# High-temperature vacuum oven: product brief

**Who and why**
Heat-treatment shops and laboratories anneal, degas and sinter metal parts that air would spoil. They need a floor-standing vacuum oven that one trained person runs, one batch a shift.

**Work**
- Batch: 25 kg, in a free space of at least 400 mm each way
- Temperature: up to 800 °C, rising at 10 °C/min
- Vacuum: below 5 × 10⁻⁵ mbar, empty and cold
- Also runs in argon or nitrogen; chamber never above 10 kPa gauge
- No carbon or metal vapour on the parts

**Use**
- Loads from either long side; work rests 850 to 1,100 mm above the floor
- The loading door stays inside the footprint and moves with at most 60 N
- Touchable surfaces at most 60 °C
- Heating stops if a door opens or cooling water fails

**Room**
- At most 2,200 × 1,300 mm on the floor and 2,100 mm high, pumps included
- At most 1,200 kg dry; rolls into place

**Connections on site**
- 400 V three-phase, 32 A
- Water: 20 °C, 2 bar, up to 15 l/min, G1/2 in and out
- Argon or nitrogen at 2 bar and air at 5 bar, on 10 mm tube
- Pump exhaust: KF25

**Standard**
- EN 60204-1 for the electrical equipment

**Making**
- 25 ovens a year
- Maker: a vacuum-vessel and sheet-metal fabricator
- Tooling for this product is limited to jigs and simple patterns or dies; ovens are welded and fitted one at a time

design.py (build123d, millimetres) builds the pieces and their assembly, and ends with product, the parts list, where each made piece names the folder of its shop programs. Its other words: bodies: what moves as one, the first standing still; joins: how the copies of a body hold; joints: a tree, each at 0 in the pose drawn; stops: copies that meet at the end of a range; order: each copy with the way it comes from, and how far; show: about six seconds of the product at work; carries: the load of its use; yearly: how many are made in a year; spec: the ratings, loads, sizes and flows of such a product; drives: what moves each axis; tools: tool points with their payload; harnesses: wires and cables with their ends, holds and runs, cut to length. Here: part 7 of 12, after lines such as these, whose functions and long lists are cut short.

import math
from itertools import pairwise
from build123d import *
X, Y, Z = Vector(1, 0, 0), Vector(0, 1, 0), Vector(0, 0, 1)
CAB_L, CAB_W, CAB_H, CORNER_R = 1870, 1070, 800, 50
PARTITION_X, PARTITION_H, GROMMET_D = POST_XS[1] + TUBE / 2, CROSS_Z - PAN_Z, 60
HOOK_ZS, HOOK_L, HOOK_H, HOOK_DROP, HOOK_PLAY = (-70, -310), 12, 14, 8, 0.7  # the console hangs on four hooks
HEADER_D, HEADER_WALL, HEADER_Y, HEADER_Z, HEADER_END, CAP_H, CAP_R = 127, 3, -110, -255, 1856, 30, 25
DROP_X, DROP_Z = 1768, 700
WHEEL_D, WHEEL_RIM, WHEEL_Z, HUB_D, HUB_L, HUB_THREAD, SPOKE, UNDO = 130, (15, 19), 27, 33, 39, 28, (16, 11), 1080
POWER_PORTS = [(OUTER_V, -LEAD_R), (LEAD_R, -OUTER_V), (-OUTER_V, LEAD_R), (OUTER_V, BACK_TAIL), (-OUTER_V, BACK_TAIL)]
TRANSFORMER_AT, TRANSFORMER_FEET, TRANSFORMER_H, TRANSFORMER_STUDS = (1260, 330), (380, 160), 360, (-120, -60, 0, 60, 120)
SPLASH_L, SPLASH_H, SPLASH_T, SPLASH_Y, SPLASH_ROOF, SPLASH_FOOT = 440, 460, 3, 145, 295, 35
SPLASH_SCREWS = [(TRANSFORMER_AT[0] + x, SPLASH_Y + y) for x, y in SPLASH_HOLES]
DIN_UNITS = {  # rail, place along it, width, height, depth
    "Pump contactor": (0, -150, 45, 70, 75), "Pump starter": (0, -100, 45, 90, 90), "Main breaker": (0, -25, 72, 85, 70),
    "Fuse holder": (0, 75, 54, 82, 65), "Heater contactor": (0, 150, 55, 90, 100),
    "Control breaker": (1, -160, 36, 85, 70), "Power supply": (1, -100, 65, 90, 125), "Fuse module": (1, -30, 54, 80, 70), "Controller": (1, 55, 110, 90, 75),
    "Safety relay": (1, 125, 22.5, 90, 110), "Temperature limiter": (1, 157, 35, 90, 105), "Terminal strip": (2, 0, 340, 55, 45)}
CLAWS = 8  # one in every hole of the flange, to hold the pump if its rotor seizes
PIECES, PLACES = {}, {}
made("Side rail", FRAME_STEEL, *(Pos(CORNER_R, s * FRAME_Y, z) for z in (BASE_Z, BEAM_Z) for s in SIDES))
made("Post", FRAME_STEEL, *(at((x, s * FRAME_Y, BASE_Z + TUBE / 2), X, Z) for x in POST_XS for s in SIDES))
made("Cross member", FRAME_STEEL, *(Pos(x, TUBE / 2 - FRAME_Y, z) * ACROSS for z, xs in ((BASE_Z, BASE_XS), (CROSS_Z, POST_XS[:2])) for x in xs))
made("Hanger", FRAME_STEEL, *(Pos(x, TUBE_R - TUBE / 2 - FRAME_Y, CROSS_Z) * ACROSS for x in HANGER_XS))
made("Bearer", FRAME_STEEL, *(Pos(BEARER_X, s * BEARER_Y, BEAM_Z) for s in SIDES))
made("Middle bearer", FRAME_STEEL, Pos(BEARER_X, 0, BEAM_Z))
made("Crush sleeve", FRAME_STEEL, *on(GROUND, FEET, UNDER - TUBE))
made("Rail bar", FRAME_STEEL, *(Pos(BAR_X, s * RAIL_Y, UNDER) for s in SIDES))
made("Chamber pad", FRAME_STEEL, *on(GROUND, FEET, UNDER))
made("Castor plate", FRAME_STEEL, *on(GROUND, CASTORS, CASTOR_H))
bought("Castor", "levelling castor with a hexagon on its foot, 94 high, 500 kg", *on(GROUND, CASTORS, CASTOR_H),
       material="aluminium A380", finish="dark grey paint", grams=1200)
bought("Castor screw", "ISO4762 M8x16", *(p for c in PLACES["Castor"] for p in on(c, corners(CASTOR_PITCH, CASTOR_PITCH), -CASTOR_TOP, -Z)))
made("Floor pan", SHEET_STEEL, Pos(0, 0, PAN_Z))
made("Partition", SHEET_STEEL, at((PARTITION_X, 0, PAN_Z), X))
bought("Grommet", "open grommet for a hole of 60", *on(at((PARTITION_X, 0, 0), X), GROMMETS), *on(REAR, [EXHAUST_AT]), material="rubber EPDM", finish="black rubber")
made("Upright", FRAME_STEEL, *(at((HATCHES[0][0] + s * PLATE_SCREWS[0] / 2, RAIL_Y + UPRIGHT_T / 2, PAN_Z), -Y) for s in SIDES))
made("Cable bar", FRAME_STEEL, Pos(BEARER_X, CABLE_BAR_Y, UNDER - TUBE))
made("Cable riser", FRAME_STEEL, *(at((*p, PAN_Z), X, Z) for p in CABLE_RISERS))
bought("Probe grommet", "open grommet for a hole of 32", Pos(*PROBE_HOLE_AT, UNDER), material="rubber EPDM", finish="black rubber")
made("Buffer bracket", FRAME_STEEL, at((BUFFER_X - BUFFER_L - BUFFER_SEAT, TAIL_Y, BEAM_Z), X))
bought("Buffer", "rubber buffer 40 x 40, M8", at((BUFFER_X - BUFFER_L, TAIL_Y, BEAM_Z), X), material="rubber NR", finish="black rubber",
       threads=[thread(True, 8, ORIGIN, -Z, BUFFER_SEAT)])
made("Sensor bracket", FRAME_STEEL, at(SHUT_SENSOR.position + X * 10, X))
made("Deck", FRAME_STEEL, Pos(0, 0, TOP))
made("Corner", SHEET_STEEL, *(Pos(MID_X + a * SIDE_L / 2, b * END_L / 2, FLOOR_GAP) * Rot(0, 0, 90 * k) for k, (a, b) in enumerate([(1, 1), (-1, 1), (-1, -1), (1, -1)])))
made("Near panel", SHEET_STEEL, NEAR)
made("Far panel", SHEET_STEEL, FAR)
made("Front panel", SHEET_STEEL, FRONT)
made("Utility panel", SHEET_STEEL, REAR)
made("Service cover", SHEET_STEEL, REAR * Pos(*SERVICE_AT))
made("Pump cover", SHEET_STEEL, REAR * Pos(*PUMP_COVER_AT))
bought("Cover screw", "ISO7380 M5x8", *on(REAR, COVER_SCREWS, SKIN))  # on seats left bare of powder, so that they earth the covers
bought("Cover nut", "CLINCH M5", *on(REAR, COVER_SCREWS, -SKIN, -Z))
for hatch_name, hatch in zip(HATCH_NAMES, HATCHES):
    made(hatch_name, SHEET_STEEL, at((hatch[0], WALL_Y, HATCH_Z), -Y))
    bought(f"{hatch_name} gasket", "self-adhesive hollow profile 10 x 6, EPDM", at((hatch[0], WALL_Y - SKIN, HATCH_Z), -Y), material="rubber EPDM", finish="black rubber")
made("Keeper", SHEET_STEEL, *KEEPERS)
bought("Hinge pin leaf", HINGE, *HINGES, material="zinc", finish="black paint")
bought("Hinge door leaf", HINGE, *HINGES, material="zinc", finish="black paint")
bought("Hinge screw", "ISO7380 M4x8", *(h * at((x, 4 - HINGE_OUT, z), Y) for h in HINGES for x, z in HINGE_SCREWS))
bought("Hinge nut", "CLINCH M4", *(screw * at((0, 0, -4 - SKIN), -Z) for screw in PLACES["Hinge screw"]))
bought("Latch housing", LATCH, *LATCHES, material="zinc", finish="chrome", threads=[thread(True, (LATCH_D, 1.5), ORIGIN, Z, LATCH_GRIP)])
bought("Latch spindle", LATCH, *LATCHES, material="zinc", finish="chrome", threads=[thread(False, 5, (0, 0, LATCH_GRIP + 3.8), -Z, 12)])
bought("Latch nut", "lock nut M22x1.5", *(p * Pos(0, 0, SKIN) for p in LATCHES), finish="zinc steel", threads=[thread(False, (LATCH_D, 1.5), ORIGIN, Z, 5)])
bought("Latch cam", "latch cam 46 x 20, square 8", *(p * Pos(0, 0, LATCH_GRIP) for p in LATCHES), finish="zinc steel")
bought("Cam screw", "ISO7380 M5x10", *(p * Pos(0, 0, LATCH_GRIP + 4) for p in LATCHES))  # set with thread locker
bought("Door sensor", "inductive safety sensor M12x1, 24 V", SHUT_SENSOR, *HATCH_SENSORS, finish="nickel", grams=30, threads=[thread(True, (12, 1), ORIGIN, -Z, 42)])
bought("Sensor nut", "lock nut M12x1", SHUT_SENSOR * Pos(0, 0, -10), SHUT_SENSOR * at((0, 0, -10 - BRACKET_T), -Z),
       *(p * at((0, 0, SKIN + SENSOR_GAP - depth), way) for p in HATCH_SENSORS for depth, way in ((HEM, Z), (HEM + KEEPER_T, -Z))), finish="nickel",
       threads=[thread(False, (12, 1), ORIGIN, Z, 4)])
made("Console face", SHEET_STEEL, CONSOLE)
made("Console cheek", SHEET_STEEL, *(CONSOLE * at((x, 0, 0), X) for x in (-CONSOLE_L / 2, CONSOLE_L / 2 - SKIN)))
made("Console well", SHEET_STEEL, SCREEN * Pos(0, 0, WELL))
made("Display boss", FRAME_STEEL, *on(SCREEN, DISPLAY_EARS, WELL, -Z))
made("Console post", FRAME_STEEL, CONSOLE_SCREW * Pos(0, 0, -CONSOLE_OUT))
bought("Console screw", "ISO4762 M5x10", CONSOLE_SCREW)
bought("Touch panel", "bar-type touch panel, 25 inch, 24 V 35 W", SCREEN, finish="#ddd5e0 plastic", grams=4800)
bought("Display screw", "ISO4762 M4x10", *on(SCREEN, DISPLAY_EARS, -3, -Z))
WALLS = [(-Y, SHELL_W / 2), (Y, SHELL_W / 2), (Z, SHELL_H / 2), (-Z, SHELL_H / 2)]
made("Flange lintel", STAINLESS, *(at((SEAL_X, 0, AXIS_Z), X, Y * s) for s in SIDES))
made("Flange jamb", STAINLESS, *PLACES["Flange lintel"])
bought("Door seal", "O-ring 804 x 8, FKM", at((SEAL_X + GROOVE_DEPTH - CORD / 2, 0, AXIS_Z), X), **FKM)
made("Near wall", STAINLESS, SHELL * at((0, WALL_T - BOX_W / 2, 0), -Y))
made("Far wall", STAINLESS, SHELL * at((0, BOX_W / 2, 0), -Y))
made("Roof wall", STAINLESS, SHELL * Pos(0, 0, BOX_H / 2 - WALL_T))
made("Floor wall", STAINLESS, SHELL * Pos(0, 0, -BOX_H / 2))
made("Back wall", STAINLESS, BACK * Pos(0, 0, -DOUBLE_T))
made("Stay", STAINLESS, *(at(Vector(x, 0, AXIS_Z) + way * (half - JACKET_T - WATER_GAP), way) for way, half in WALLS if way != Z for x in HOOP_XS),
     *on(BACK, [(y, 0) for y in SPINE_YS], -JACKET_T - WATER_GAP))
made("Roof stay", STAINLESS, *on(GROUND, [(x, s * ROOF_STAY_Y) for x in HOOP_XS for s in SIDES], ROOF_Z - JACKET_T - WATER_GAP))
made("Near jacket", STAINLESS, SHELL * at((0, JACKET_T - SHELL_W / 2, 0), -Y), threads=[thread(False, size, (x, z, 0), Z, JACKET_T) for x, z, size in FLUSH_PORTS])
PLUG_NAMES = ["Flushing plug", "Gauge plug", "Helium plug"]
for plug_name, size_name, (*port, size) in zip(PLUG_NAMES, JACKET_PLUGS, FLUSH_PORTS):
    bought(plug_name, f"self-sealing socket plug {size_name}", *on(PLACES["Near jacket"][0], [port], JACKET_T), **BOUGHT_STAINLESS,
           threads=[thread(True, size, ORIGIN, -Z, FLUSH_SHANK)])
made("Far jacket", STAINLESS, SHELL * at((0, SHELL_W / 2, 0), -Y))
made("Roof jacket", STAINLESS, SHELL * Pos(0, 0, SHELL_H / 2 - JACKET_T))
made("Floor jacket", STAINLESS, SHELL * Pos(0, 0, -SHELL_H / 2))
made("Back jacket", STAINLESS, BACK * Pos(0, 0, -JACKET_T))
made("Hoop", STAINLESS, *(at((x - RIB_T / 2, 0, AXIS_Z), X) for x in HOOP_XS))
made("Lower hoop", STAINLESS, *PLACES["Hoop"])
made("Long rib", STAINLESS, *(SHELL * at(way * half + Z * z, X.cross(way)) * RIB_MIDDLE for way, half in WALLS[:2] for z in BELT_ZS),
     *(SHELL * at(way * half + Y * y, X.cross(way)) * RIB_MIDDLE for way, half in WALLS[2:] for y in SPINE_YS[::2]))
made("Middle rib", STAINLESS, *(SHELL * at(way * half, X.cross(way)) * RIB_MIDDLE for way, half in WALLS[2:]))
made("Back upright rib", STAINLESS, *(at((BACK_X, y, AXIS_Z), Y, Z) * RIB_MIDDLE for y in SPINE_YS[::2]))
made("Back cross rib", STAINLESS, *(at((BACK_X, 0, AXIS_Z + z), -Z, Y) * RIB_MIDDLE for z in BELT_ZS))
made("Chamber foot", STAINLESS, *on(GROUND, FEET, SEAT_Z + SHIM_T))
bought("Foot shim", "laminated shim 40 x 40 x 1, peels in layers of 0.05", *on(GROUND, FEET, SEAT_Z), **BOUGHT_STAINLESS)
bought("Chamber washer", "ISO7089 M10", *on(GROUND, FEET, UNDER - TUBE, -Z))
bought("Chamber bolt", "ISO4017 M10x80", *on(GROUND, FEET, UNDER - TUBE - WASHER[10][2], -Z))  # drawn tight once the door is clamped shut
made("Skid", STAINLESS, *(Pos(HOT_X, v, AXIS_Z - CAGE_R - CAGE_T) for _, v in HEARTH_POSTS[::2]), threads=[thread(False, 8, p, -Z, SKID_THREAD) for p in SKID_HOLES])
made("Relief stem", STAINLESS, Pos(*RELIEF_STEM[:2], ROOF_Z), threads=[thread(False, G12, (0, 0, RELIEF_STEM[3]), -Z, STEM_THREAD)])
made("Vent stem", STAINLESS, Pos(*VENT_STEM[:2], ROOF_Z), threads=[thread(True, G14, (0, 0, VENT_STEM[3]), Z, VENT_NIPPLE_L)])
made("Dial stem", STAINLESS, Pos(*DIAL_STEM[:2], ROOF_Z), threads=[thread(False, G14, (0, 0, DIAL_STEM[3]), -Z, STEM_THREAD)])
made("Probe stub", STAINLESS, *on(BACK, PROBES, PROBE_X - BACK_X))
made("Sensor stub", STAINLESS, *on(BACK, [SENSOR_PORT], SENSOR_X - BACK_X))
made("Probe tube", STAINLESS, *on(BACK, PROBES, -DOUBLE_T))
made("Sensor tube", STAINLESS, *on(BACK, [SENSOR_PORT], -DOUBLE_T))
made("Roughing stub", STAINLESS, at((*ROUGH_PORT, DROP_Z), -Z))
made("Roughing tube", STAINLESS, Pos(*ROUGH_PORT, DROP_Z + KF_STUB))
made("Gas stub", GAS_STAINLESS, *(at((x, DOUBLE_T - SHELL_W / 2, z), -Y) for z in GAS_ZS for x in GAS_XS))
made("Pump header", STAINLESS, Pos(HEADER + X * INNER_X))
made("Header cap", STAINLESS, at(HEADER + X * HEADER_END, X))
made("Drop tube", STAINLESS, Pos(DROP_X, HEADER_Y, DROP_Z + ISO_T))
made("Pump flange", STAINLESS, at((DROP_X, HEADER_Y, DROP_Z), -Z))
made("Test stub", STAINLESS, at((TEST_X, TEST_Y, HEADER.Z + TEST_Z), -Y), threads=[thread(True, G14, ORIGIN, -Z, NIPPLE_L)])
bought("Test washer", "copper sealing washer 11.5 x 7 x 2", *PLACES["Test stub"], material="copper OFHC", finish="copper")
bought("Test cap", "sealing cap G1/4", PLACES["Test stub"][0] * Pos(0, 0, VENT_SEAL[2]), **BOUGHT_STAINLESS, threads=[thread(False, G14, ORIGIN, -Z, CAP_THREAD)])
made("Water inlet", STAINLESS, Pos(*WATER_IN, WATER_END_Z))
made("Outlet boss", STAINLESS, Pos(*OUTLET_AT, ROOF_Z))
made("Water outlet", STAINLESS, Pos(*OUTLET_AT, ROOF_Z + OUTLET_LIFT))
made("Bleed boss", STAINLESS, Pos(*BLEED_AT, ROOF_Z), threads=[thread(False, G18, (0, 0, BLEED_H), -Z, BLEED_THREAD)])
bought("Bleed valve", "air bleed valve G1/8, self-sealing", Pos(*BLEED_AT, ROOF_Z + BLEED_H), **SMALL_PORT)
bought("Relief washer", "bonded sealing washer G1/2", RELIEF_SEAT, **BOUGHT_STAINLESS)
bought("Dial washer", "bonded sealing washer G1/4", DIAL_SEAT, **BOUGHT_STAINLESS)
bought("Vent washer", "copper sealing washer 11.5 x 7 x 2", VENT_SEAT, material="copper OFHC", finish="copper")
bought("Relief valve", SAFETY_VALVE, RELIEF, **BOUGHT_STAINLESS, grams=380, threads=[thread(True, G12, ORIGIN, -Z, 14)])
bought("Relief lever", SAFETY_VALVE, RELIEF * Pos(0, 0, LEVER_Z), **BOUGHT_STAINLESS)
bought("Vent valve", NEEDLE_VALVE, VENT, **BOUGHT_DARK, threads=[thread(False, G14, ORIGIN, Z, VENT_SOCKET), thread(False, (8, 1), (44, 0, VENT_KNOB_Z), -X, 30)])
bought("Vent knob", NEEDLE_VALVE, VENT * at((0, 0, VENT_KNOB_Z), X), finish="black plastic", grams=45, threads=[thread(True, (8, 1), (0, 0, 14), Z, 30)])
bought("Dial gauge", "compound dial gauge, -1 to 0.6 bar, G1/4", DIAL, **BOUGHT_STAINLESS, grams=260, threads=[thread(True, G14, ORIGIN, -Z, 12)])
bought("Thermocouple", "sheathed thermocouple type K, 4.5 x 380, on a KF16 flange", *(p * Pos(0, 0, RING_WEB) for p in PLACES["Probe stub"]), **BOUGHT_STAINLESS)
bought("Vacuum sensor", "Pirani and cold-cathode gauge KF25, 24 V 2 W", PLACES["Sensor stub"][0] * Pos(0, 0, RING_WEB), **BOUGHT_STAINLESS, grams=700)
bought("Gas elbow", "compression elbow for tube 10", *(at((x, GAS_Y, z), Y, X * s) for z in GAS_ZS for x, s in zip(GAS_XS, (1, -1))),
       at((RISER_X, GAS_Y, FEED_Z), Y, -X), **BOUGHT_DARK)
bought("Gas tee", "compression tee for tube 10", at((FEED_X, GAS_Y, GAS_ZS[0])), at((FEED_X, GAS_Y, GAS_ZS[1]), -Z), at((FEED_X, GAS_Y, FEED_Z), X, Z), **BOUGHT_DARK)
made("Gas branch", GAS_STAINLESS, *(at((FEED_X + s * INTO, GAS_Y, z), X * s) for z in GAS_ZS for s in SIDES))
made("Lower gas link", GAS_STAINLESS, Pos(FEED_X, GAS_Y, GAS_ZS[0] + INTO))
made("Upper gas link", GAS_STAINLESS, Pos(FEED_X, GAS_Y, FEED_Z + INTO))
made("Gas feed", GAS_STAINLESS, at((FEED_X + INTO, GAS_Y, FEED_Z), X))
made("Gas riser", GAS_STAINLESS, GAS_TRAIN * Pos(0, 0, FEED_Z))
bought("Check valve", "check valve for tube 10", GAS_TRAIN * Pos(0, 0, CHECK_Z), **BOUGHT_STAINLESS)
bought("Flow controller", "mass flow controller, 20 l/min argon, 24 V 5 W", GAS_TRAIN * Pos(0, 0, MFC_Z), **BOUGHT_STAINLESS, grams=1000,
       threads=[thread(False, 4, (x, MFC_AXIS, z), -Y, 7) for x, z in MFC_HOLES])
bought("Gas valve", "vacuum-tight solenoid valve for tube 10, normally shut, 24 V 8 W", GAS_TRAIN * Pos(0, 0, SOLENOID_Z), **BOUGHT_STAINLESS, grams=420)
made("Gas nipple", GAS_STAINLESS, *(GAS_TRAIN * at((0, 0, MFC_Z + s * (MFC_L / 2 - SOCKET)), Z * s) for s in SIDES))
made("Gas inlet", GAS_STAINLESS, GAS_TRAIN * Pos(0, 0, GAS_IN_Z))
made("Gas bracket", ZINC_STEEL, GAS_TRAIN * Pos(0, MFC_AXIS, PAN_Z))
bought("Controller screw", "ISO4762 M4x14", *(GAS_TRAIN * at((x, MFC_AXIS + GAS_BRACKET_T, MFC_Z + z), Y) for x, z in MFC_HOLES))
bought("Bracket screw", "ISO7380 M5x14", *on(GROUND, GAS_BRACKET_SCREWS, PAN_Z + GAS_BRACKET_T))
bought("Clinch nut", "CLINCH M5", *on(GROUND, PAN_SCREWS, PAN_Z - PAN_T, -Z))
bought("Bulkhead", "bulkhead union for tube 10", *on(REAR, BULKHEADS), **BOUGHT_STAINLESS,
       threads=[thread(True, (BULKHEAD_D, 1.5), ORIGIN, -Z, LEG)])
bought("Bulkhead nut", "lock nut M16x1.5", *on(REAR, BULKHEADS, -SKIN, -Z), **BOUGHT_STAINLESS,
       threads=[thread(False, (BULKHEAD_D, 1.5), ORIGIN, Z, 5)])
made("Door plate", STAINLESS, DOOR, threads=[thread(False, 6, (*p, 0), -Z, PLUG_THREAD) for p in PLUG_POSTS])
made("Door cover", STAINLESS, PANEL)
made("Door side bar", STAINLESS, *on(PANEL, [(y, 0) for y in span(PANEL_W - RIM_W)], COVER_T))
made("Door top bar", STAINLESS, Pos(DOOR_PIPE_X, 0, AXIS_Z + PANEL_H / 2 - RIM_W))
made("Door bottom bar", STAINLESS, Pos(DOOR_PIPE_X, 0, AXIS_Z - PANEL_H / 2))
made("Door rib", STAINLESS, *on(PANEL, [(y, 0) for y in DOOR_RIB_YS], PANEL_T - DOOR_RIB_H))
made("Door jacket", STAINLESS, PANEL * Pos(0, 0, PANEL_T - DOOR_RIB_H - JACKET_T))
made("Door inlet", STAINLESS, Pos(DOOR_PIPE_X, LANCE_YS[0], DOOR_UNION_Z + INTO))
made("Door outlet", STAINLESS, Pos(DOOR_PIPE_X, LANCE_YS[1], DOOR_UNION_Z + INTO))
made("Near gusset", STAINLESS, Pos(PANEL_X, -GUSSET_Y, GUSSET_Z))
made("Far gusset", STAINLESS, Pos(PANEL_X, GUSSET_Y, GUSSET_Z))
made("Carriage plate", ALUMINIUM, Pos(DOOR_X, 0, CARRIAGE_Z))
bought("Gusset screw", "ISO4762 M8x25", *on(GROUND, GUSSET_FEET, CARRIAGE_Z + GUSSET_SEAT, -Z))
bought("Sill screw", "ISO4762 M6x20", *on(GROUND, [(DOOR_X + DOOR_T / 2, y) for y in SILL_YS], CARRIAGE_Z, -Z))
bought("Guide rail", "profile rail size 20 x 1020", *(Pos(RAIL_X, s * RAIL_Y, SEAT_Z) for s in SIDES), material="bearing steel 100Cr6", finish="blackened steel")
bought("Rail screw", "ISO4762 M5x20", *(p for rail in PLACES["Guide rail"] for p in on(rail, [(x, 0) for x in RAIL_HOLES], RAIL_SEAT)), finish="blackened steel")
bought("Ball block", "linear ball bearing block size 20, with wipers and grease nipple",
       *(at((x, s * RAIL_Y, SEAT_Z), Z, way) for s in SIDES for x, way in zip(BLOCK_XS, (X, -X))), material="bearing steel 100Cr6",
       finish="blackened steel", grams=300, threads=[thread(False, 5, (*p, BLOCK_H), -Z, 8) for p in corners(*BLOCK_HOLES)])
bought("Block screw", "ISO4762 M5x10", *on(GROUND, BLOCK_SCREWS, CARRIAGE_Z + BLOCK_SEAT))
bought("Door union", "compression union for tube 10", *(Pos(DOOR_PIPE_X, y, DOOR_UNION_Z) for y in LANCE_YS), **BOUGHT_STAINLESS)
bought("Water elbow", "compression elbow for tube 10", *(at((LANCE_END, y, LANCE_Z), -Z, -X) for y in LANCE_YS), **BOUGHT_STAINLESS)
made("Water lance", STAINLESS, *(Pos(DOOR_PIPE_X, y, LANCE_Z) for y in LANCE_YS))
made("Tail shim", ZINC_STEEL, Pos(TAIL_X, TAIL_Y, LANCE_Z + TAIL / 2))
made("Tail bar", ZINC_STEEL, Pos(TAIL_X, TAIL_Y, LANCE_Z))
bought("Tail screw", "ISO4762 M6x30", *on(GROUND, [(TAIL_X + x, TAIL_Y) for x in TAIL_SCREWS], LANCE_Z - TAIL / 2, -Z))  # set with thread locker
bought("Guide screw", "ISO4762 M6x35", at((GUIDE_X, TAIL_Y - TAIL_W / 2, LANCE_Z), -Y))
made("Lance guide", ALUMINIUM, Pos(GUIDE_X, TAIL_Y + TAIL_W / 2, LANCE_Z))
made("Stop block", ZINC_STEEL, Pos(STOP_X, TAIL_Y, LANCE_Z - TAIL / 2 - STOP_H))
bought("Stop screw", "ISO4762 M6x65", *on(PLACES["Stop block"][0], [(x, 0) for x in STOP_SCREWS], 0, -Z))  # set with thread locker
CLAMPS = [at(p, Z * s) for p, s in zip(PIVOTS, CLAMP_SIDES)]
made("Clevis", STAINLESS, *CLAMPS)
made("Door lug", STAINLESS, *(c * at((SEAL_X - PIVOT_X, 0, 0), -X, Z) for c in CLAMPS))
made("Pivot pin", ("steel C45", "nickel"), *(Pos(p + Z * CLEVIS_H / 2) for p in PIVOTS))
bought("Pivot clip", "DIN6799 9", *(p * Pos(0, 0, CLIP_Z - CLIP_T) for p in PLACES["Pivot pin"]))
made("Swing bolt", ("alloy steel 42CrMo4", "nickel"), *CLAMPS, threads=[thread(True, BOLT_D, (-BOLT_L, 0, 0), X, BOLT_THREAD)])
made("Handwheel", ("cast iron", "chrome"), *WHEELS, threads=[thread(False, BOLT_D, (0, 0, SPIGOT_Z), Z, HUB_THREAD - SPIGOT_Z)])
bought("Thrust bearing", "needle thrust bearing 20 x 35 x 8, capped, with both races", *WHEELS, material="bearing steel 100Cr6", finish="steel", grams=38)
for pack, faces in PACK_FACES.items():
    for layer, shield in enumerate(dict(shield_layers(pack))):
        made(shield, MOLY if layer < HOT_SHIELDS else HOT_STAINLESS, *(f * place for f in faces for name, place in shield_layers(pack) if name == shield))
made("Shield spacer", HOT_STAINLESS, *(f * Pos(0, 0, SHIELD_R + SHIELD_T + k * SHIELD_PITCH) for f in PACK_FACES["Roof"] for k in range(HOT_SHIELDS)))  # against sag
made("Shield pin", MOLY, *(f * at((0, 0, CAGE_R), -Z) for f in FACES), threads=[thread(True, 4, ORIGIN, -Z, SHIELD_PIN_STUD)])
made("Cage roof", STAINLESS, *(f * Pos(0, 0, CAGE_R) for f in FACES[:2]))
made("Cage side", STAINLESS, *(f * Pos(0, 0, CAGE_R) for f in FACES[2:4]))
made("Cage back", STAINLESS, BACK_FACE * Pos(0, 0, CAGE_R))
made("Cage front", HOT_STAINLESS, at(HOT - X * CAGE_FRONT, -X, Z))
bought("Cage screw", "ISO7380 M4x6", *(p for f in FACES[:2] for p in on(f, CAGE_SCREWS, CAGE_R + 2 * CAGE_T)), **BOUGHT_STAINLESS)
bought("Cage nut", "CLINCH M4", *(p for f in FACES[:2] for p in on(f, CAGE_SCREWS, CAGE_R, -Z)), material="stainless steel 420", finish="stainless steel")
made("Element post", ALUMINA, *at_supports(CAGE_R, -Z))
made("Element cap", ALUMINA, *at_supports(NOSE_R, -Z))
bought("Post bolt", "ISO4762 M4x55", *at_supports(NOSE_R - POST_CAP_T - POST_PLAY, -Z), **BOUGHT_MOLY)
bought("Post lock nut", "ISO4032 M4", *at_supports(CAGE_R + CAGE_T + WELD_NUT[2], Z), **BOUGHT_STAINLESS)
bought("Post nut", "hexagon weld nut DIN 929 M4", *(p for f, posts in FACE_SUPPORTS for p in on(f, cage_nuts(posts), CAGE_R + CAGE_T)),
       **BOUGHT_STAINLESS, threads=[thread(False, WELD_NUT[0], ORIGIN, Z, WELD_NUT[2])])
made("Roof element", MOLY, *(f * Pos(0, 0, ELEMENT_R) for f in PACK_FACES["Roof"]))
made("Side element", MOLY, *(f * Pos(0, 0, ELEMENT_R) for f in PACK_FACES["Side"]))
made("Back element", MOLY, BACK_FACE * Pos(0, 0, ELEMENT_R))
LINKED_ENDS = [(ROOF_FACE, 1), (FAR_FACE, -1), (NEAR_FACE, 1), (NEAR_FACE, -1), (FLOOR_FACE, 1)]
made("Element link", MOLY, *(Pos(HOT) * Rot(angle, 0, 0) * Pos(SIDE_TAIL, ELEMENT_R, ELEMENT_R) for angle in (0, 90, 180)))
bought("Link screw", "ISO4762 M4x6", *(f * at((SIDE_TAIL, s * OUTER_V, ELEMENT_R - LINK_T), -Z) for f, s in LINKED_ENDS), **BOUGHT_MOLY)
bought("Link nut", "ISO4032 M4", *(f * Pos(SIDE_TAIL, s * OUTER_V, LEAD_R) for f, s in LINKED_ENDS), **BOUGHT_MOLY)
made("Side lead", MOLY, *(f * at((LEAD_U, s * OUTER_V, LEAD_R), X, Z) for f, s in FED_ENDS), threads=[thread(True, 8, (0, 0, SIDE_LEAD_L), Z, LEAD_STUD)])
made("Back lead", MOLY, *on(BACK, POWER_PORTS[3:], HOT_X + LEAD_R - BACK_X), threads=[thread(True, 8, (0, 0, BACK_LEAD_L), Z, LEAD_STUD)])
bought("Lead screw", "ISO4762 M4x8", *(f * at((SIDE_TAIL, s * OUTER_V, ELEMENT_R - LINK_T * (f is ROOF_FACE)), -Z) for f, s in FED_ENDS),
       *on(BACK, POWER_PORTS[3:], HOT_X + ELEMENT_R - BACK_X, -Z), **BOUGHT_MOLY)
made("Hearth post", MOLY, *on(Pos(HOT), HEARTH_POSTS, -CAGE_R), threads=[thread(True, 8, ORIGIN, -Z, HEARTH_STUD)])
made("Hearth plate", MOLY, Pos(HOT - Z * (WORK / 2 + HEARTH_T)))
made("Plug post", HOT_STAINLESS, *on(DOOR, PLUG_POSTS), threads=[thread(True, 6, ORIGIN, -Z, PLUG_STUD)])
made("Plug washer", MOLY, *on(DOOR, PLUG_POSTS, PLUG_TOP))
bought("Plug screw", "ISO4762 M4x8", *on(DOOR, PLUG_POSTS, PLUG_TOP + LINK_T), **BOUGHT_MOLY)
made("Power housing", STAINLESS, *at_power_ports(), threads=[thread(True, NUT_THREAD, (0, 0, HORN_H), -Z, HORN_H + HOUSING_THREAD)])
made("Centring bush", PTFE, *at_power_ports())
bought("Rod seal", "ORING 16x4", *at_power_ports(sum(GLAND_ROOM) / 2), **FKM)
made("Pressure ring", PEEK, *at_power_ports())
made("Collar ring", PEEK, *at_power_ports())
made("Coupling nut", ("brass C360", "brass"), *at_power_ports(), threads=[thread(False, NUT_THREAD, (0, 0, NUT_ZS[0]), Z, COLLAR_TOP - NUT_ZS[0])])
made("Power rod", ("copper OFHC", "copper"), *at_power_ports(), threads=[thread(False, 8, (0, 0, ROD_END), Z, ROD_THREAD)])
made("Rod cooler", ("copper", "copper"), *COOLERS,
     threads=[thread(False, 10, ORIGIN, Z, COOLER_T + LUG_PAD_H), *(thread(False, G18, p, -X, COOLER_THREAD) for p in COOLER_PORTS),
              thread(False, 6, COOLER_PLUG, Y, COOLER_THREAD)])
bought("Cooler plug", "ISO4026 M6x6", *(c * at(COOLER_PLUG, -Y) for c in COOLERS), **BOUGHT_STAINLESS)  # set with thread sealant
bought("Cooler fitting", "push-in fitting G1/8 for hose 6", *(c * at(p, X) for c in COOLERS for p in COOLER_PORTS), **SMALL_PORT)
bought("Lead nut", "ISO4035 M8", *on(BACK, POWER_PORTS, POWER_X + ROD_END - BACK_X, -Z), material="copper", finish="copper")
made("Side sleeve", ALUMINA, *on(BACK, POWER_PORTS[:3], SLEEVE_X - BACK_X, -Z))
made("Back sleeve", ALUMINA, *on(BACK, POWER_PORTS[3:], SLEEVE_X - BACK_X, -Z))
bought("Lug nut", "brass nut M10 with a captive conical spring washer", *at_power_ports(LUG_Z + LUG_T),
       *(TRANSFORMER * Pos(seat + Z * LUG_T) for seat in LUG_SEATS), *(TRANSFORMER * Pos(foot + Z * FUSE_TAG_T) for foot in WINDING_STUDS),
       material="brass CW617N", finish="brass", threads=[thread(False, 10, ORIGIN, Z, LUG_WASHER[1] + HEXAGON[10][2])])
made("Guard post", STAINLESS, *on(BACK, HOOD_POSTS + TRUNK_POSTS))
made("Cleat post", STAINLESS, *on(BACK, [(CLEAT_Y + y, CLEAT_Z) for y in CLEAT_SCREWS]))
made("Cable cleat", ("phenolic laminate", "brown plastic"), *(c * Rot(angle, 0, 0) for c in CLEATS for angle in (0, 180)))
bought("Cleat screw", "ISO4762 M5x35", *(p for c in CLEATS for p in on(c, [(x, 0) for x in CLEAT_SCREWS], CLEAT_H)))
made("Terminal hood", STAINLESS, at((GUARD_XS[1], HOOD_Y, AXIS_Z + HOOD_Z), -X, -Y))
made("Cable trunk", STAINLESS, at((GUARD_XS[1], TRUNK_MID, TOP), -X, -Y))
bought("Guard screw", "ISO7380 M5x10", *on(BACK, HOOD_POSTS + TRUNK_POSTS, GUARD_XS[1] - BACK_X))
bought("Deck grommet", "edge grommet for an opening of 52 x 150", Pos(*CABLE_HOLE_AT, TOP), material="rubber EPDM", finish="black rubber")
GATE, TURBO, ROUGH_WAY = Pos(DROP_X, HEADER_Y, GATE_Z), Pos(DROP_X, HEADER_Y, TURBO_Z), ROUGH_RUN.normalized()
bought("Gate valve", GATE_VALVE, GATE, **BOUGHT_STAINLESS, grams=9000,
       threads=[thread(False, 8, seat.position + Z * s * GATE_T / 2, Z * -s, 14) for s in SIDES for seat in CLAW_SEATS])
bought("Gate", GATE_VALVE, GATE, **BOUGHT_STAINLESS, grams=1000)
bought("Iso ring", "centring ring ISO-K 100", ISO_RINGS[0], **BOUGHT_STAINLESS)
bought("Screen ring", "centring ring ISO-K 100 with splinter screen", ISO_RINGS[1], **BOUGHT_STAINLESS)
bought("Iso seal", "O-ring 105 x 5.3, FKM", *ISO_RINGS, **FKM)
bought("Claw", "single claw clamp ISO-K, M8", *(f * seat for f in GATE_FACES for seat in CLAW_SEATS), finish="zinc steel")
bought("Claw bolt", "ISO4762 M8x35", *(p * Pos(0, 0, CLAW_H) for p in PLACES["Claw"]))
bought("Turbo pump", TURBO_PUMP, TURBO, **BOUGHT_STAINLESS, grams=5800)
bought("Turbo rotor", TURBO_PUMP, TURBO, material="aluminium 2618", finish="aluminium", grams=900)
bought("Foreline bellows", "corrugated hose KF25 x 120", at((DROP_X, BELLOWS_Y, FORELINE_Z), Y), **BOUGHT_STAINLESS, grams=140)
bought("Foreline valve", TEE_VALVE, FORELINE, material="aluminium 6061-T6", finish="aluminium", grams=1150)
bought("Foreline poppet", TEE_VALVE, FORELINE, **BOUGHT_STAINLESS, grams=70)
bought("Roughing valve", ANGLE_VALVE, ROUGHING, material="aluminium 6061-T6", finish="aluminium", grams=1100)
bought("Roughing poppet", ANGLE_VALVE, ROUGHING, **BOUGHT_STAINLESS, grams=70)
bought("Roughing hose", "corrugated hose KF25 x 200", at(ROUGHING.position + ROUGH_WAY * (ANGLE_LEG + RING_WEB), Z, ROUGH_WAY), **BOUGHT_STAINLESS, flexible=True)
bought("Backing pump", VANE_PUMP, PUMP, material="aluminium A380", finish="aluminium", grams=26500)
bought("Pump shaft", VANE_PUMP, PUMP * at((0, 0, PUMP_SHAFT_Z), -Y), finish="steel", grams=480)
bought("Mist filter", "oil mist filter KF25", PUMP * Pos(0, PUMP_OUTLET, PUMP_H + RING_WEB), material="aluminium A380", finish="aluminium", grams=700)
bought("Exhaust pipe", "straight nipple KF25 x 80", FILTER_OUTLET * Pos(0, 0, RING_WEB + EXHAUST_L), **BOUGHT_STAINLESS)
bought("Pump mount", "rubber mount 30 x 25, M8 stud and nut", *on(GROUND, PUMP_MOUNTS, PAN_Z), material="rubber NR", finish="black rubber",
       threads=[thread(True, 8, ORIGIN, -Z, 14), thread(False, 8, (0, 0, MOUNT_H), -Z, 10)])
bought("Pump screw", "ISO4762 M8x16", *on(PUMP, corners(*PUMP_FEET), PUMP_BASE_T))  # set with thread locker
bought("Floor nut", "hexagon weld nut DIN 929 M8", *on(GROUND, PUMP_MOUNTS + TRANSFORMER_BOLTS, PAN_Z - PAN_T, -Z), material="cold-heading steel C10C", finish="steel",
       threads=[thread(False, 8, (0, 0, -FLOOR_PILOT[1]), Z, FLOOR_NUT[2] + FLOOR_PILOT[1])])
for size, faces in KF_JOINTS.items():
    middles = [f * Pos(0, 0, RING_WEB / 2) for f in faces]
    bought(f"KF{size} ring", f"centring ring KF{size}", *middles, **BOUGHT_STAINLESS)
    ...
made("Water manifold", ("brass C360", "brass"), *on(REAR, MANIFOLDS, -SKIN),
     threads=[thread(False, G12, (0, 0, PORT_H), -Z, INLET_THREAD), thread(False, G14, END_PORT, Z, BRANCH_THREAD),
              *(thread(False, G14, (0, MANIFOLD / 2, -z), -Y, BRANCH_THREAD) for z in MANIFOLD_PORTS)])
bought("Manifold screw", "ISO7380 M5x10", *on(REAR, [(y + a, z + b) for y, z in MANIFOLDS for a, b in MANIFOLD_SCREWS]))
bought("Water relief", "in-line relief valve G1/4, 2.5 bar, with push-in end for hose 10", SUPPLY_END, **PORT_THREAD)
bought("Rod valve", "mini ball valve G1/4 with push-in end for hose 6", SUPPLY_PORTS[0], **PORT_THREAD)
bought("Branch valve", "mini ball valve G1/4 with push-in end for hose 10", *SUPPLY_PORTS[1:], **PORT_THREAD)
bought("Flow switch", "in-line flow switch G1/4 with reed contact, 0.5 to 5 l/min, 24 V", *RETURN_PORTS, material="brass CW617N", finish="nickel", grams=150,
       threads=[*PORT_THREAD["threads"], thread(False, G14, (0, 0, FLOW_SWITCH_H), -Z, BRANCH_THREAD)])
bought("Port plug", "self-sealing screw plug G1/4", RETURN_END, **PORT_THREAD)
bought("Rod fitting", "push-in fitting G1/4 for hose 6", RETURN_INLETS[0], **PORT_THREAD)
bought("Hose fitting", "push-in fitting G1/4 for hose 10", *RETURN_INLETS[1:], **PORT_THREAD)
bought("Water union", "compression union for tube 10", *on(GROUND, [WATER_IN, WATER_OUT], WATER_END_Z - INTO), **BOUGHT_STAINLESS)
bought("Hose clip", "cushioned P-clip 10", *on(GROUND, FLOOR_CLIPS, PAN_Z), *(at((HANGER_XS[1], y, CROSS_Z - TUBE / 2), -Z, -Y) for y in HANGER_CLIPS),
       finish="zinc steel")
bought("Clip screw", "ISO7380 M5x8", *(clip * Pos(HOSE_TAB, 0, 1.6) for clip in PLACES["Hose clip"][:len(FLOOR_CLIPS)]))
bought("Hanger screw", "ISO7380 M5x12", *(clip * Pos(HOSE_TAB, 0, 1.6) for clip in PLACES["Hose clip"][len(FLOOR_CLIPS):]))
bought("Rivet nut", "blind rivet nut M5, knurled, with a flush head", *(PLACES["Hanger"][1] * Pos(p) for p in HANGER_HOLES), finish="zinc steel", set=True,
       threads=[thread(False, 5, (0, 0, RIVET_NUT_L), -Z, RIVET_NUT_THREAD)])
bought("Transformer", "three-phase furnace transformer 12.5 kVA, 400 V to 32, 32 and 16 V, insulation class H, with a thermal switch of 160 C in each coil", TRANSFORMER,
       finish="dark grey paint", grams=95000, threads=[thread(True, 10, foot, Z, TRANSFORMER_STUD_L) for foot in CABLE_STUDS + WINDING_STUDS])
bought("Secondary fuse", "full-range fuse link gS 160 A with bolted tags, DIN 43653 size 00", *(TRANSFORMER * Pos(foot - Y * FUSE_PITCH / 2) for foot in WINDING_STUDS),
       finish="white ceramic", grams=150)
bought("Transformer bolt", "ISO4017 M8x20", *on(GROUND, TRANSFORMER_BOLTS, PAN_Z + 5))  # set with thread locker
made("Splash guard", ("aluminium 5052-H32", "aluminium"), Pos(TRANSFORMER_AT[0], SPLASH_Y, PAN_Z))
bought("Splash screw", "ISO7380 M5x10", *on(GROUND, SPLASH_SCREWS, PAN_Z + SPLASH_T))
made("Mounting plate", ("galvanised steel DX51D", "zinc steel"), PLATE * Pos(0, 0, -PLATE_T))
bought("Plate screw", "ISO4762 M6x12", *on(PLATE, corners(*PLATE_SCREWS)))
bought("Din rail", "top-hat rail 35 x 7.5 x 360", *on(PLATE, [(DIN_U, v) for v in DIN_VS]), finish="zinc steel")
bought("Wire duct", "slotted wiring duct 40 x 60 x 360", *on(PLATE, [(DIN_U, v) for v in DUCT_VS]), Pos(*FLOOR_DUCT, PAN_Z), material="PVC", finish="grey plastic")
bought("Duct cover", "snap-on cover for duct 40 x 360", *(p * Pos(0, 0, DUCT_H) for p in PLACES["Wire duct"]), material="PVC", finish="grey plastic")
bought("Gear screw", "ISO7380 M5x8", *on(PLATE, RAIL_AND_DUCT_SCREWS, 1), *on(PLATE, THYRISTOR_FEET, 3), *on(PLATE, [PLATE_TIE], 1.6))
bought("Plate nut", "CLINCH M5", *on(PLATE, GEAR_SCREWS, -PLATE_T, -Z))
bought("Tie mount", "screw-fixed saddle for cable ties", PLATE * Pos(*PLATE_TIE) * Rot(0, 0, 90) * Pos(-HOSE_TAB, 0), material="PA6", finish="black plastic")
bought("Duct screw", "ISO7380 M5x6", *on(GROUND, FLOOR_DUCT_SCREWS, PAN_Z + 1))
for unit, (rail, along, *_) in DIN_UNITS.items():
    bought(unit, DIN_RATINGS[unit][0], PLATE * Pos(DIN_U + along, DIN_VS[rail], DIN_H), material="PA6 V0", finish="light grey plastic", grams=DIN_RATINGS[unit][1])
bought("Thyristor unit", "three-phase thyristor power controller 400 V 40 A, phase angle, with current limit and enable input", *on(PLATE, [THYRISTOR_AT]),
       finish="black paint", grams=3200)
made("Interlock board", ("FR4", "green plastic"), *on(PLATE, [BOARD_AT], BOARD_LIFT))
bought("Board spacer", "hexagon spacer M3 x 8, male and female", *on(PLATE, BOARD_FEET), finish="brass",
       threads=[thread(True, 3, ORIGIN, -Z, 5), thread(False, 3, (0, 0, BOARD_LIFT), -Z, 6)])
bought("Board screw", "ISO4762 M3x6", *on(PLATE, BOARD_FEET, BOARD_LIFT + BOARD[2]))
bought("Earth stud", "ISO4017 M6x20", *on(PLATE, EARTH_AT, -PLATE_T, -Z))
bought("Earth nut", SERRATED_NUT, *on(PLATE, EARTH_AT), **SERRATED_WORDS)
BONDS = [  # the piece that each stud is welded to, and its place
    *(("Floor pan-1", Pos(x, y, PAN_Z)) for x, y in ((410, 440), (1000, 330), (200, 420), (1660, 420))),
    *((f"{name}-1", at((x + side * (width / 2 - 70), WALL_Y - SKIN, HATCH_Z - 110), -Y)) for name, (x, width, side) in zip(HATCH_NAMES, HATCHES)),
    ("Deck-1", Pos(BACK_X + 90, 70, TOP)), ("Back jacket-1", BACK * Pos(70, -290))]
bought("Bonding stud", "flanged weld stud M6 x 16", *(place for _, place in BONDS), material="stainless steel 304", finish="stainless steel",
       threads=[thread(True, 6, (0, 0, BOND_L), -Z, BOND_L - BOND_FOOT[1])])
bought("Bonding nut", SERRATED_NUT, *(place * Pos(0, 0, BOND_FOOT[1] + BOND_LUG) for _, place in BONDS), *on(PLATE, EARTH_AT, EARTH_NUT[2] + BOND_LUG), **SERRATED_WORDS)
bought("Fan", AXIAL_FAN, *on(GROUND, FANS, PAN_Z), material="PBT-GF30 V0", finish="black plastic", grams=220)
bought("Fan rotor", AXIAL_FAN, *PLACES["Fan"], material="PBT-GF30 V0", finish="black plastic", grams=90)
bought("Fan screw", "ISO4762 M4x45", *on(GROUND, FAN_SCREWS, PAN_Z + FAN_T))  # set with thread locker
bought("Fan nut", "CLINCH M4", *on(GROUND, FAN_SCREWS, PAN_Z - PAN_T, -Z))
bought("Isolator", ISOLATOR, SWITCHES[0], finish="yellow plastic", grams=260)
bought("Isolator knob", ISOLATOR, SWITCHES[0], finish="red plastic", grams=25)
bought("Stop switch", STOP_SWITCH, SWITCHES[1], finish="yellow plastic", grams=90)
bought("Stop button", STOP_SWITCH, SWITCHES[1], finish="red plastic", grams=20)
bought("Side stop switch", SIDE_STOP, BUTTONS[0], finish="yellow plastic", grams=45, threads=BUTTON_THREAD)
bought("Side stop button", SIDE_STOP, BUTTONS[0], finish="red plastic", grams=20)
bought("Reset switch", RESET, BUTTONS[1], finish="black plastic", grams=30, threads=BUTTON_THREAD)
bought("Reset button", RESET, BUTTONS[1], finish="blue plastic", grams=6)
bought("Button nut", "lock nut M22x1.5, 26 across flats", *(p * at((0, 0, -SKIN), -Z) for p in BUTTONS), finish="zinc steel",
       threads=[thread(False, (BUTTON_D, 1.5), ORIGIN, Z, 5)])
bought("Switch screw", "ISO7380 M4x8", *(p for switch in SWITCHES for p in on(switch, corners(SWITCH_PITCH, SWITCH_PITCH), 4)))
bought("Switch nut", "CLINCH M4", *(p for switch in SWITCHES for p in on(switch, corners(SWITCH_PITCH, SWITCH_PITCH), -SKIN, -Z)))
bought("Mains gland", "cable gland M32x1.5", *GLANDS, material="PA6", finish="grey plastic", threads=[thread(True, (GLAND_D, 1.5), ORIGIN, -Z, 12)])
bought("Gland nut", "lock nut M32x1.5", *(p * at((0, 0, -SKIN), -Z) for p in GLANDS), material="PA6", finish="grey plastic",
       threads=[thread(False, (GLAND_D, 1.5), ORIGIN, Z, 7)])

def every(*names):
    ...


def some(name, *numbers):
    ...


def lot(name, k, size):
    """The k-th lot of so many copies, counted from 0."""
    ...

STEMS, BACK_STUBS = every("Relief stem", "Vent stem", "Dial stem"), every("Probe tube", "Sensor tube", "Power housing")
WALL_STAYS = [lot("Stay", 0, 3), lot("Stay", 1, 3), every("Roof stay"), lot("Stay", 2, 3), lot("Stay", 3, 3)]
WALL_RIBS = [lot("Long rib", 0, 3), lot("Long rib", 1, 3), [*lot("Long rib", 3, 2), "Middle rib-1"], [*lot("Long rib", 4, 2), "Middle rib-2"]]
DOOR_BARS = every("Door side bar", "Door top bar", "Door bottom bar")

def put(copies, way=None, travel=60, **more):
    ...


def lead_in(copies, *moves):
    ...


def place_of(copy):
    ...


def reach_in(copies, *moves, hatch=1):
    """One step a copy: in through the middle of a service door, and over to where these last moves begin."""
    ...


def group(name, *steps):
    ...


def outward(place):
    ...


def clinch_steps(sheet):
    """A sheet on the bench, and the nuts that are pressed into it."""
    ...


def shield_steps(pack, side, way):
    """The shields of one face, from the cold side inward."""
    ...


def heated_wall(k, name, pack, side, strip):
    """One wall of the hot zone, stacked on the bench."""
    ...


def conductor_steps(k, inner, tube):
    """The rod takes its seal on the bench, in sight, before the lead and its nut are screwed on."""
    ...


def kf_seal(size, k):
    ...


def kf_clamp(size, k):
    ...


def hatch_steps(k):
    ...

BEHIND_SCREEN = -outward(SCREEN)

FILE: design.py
CABINET_STEPS = [
    put("Side rail-1"), put(lot("Cross member", 0, 6), Z), put("Side rail-2", Y), put(every("Castor plate"), -Z),
    group("floor", *clinch_steps("Floor pan-1"), put(every("Floor nut"), -Z, 20)), put("@floor", Z), put(every("Post"), Z),
    put(some("Cross member", 7, 8), Z), put("Partition-1", Z, 650), put(lot("Side rail", 1, 2), Z), put(every("Hanger"), -Z), put(every("Upright"), Z, 700),
    put(every("Bearer", "Middle bearer", "Rail bar", "Cable bar", "Cable riser"), Z),
    put(every("Crush sleeve", "Buffer bracket", "Sensor bracket") + lot("Bonding stud", 0, 4), Z),
    put(every("Chamber pad"), Z), put("Deck-1", Z), put("Bonding stud-7", Z), put(every("Corner"), -Z, 820),
    group("console", put("Console face-1"), put("Console well-1", BEHIND_SCREEN), put(every("Display boss"), BEHIND_SCREEN), put("Console cheek-1", -X),
          put("Console cheek-2", X), put("Console post-1", Y, 80), put("Touch panel-1", BEHIND_SCREEN, 100), put(every("Display screw"), BEHIND_SCREEN)),
    put("Near panel-1", -Y), put("Front panel-1", -X), group("rear end", *clinch_steps("Utility panel-1")), put("@rear end", X),
    group("far side", *clinch_steps("Far panel-1"), put(every("Keeper"), -Y)), put("@far side", Y),
    *reach_in(every("Rivet nut"), Z * -40), put(every("Castor"), -Z, 100), put(every("Castor screw"), -Z, 120), put(lot("Grommet", 0, 3), X, 20),
    put(every("Deck grommet", "Probe grommet"), Z, 20), put("Buffer-1", X, 20),
    put("Door sensor-1", -X), put("Sensor nut-1", -X, 20), lead_in("Sensor nut-2", X * 130, Z * 60), put(some("Door sensor", 2, 3), Y),
    put(some("Sensor nut", 3, 5), Y, 30),
    *reach_in(["Sensor nut-4"], Y * -50, hatch=0), *reach_in(["Sensor nut-6"], Y * -50),
    lead_in("@console", Z * (HOOK_DROP + HOOK_PLAY), Y * -100), *reach_in(["Console screw-1"], Y * 100)]
CHAMBER_STEPS = [
    group("chamber",
          put("Flange lintel-1"), put(every("Flange jamb"), Z), put("Flange lintel-2", Z),
          put("Floor wall-1", -Z), put(every("Skid"), Z), put("Near wall-1", -Y), put("Far wall-1", Y), put("Roof wall-1", Z), put("Back wall-1", X),
          *(put(WALL_STAYS[k], way) for k, way in enumerate([-Y, Y, Z, -Z, X])),
          put("Back jacket-1", X), put("Floor jacket-1", -Z), put("Roof jacket-1", Z), put("Near jacket-1", -Y), put("Far jacket-1", Y),
          put(every("Hoop"), (Z - Y).normalized(), 1100), put(every("Lower hoop"), (Y - Z).normalized(), 1100),
          put(every("Chamber foot"), -Z), put([*STEMS, "Bleed boss-1", "Outlet boss-1"], Z), put(every("Gas stub"), -Y),
          put(every("Water inlet", "Roughing tube"), -Z), put("Roughing stub-1", -Z),
          put([*BACK_STUBS, "Bonding stud-8"], X, 100), put(every("Probe stub", "Sensor stub", "Guard post", "Cleat post"), X),
          group("header", put("Pump header-1"), put("Drop tube-1", -Z, 80), put("Pump flange-1", -Z), put("Test stub-1", -Y), put("Header cap-1", X)), put("@header", X),
          *(put([rib for rib in ribs if rib != "Middle rib-1"], way) for ribs, (way, _) in zip(WALL_RIBS, WALLS)), lead_in(every("Back upright rib"), X * 45, Z * 800),
          put(every("Back cross rib"), X, 220), put("Water outlet-1", X, 450), put("Middle rib-1", Z),  # this rib comes after the weld at the outlet's boss
          put(lot("Clevis", 0, 2), -Y), put(lot("Clevis", 1, 2), Y)),
    put(every("Guide rail"), Z), put(every("Rail screw"), Z), put(every("Foot shim"), Z), put("@chamber", Z, 200),
    *reach_in(every("Chamber washer"), Z * -100), *reach_in(every("Chamber bolt"), Z * -150)]
HOT_ZONE_STEPS = [
    group("hot zone",
          heated_wall(1, "heated floor", "Roof", 1, "Roof element-2"), put("@heated floor"),
          heated_wall(2, "heated near side", "Side", 0, "Side element-1"), put("@heated near side", -Y, 80),
          heated_wall(3, "heated far side", "Side", 1, "Side element-2"), put("@heated far side", Y, 80),
          heated_wall(0, "heated roof", "Roof", 0, "Roof element-1"), put("@heated roof", X, 560),
          put(every("Element link"), X, 100), *(put(f"Link screw-{k + 1}", -outward(f), 15) for k, (f, _) in enumerate(LINKED_ENDS)),
          *(lead_in(f"Link nut-{k + 1}", outward(f) * 6, X * 100) for k, (f, _) in enumerate(LINKED_ENDS)),
          heated_wall(4, "heated back", "Back", 0, "Back element-1"), put("@heated back", X, 80), put("Cage front-1", -X),
          put(lot("Cage screw", 0, 10), Z, 20), put(lot("Cage screw", 1, 10), -Z, 20)),
    put("@hot zone", -X, 650), put(every("Hearth post"), Z, 90),
    *(step for k, pair in enumerate(zip(every("Side lead", "Back lead"), every("Side sleeve", "Back sleeve")), 1) for step in conductor_steps(k, *pair)),
    *(put(every(name), X, 70) for name in ("Collar ring", "Coupling nut")),
    *(step for k, plug in enumerate(PLACES["Cooler plug"], 1)
        for step in (group(f"cooler {k}", put(f"Rod cooler-{k}"), put(f"Cooler plug-{k}", outward(plug), 20)), put(f"@cooler {k}", X))),
    *(put(fitting, outward(place_of(fitting)), 20) for fitting in every("Cooler fitting")),
    put([*lot("Lug nut", 0, 5), "Cable cleat-3"], X),
    *(put(screw, outward(place), 20) for screw, place in zip(every("Lead screw"), PLACES["Lead screw"])), lead_in("Hearth plate-1", Z * 20, X * -600),
    *kf_seal(16, 1), *kf_seal(16, 2), put(every("Thermocouple"), X, 400), *kf_clamp(16, 1), *kf_clamp(16, 2), *kf_seal(25, 1), put("Vacuum sensor-1", X),
    *kf_clamp(25, 1),
    put(every("Relief washer", "Dial washer", "Vent washer", "Bleed valve"), Z),
    put(every("Relief valve", "Relief lever"), Z), put(every("Vent valve", "Vent knob"), Z), put("Dial gauge-1", Z),
    put("Test washer-1", -Y, 20), put("Test cap-1", -Y, 20), put(every(*PLUG_NAMES), -Y, 20)]
DOOR_STEPS = [
    put("Door seal-1", -X, 20),
    group("door",
          put("Door plate-1"), put(every("Door rib"), -X), *(put(bar, -X) for bar in DOOR_BARS), put(every("Door inlet", "Door outlet"), -Z, 600),
          put("Door jacket-1", -X), put("Door cover-1", -X), put(every("Door lug", "Near gusset", "Far gusset"), -X), put(every("Door union"), -Z),
          put("Carriage plate-1", -Z), put(every("Gusset screw", "Sill screw"), -Z), put(every("Ball block"), -Z), put(every("Block screw"), Z, 30),
          put(every("Water lance"), -Z, 80), put("Tail shim-1", -Z), put("Tail bar-1", -Z), put(every("Tail screw"), -Z),
          put("Lance guide-1", X, 150), put("Guide screw-1", -Y), put(every("Plug post"), X),
          *shield_steps("Door", 0, X), put(every("Plug washer"), X), put(every("Plug screw"), X)),
    put("@door", -X, 1700), *reach_in(every("Water elbow"), X * 20, Z * -150), *reach_in(every("Stop block", "Stop screw"), Z * -150),
    put(lot("Swing bolt", 0, 2), -Y), put(lot("Swing bolt", 1, 2), Y), put(every("Pivot pin"), Z), put(every("Pivot clip"), -X, 20),
    *(step for k in range(1, 5) for step in (group(f"wheel {k}", put(f"Handwheel-{k}"), put(f"Thrust bearing-{k}", X, 10)), put(f"@wheel {k}", -X, 30)))]
GAS_STEPS = [
    group("gas train", put("Gas bracket-1"), put("Flow controller-1", -Y), put(every("Controller screw"), Y), put("Gas nipple-2", Z), put("Gas valve-1", Z),
          put("Gas nipple-1", -Z), put("Check valve-1", -Z), put("Gas inlet-1", -Z, 20)),
    put(every("Bulkhead"), X), put(every("Bulkhead nut"), -X, 30),
    lead_in("@gas train", X * -400, Z * 30, Y * CAB_W),
    *reach_in(every("Bracket screw"), Z * 30), put("Gas riser-1", Z, 260),
    group("gas manifold", put("Gas tee-3"), put("Lower gas link-1", -Z), put("Upper gas link-1", Z), put("Gas tee-1", -Z), put("Gas tee-2", Z),
          put(some("Gas branch", 1, 3), -X), put(some("Gas elbow", 1, 3), -X), put([*some("Gas branch", 2, 4), "Gas feed-1"], X), put(some("Gas elbow", 2, 4, 5), X)),
    put("@gas manifold", -Y),
    group("water return", put("Water manifold-2"), put("Port plug-1", -X), put(every("Flow switch"), Z), put(every("Rod fitting", "Hose fitting"), Z)),
    lead_in("@water return", X * -15, Y * 30, X * -205, Y * CAB_W),
    group("water supply", put("Water manifold-1"), put("Water relief-1", -X), put(every("Rod valve", "Branch valve"), Z)),
    lead_in("@water supply", X * -220, Y * CAB_W),
    put(every("Manifold screw"), X, 20), *reach_in(every("Water union"), Z * -100),
    *reach_in(lot("Hose clip", 0, 4) + every("Clip screw"), Z * 40), *reach_in(lot("Hose clip", 2, 2) + every("Hanger screw"), Z * -40)]
UPPER_CLAWS, LOWER_CLAWS = (lot("Claw", k, CLAWS) + lot("Claw bolt", k, CLAWS) for k in (0, 1))

PUMP_STEPS = [
    *reach_in(["Iso ring-1", "Iso seal-1"], Z * -20), lead_in(every("Gate valve", "Gate"), Z * -10, X * -400, Y * CAB_W),
    *(step for copy in UPPER_CLAWS for step in reach_in([copy], Z * 55, Y * (360 if place_of(copy).position.Y > HEADER_Y else -200), Z * -170)),
    *reach_in(["Screen ring-1", "Iso seal-2"], Z * -20), lead_in(every("Turbo pump", "Turbo rotor"), Z * -10, X * -400, Y * CAB_W),
    *(step for copy in LOWER_CLAWS for step in reach_in([copy], Z * -40, Y * math.copysign(60, place_of(copy).position.Y - HEADER_Y))),
    put(every("Pump mount"), Z, 30), *reach_in(["KF25 ring-2", "KF25 seal-2"], Y * 30),
    group("backing set", put(every("Backing pump", "Pump shaft")), *kf_seal(25, 4), put(every("Foreline valve", "Foreline poppet"), Z), *kf_clamp(25, 4),
          *kf_seal(25, 7), put(every("Roughing valve", "Roughing poppet"), Z), *kf_clamp(25, 7), *kf_seal(25, 8),
          *kf_seal(25, 5), put("Mist filter-1", Z), *kf_clamp(25, 5), put("KF25 ring-3", -Y), put("KF25 seal-3", -Y), put("Foreline bellows-1", -Y), *kf_clamp(25, 3)),
    lead_in("@backing set", Y * 80, X * 300),
    *(step for copy in every("Pump screw") for step in reach_in([copy], Z * 18, X * math.copysign(14, place_of(copy).position.X - DROP_X), Z * 400)),
    *(step for name in ("KF25 jaw", "KF25 screw") for copy, s in zip(lot(name, 1, 2), (1, -1)) for step in reach_in([copy], X * 55 * s, Z * 85)),
    *(put(copy, X, 120) for copy in ("KF25 ring-6", "KF25 seal-6", "Exhaust pipe-1")),
    *(step for name in ("KF25 jaw", "KF25 screw") for copy, s in zip(lot(name, 5, 2), (1, -1)) for step in reach_in([copy], Z * 55 * s, Y * 110))]
# The hose is flexed in between its two rings
ROUGHING_STEPS = [
    *reach_in(["KF25 ring-9", "KF25 seal-9"], Z * -20), *reach_in(["Roughing hose-1"], (ROUGH_WAY - Z) * 20),
    *(step for k in (7, 8) for copy, screw in zip(lot("KF25 jaw", k, 2) + lot("KF25 screw", k, 2), 2 * lot("KF25 screw", k, 2))
      for step in reach_in([copy], outward(place_of(screw)) * 90))]
ELECTRIC_STEPS = [
    *(step for copy in ["Wire duct-3", *every("Duct screw"), *lot("Bonding nut", 0, 4)]
      for step in reach_in([copy], Z * 100, hatch=place_of(copy).position.X > PARTITION_X)),
    put("Bonding nut-7", Z, 20), put("Bonding nut-8", X, 20),
    group("switchgear", *clinch_steps("Mounting plate-1"), put(every("Earth stud"), -Y), put(every("Earth nut"), Y), put(every("Bonding nut")[len(BONDS):], Y),
          put(every("Din rail", "Thyristor unit", "Board spacer", "Tie mount") + lot("Wire duct", 0, 2), Y),
          put(every("Gear screw"), Y, 180), put(every(*DIN_UNITS), Y), put("Interlock board-1", Y), put(every("Board screw"), Y)),
    lead_in("@switchgear", Y * 20, X * -16, Y * 300), put(every("Plate screw"), Y, 20),
    *(put([f"Fan-{k}", f"Fan rotor-{k}"], Z) for k in (1, 2)), put(every("Fan screw"), Z), *reach_in(["Duct cover-3"], Z * 100),
    *reach_in([*lot("Cable cleat", 0, 2), *lot("Cleat screw", 0, 2)], Z * -60, X * -170, Y * 250), put("Cable cleat-4", X), put(lot("Cleat screw", 1, 2), X),
    lead_in("Splash guard-1", Z * 75, Y * 450),
    *(lead_in(copy, Z * 200, X * (TRANSFORMER_AT[0] + SPLASH_L / 2 + 40 - x), Y * 500) for copy, (x, _) in zip(every("Splash screw"), SPLASH_SCREWS)),
    lead_in("Transformer-1", Z * 30, Y * 400), put(every("Transformer bolt", "Secondary fuse"), Z, 30),
    lead_in(every("Lug nut")[len(POWER_PORTS):], Z * 50, Y * 400),
    put(every("Isolator", "Isolator knob"), Y, 90), put(lot("Switch screw", 0, 4), Y), put(every("Stop switch", "Stop button"), X), put(lot("Switch screw", 1, 4), X),
    put(every("Side stop switch", "Side stop button"), Y), put(every("Reset switch", "Reset button"), Y), *reach_in(every("Button nut"), Y * -70, Z * -60, hatch=0),
    lead_in("Mains gland-2", X * -90, Z * 100, Y * 90, X * -100, Y * 200), lead_in("Gland nut-2", X * 110, Z * 100, Y * 300), put("Mains gland-1", Y),
    *reach_in(["Gland nut-1"], Y * -40, hatch=0),
    put(lot("Duct cover", 0, 2), Y, 300), put("Cable trunk-1", X, 100), put("Terminal hood-1", X, 100), put(every("Guard screw"), X),
    *hatch_steps(0), *hatch_steps(1), group("pump cover", put("Pump cover-1"), put("Grommet-4", X, 20)), put("@pump cover", X),
    put("Service cover-1", X), put(every("Cover screw"), X)]

# ================================================================ what moves
CLAMP_NUMBERS = range(1, len(CLAMPS) + 1)
UNDONE, SWUNG = {f"wheel {k}": UNDO for k in CLAMP_NUMBERS}, {f"swing {k}": 90 for k in CLAMP_NUMBERS}
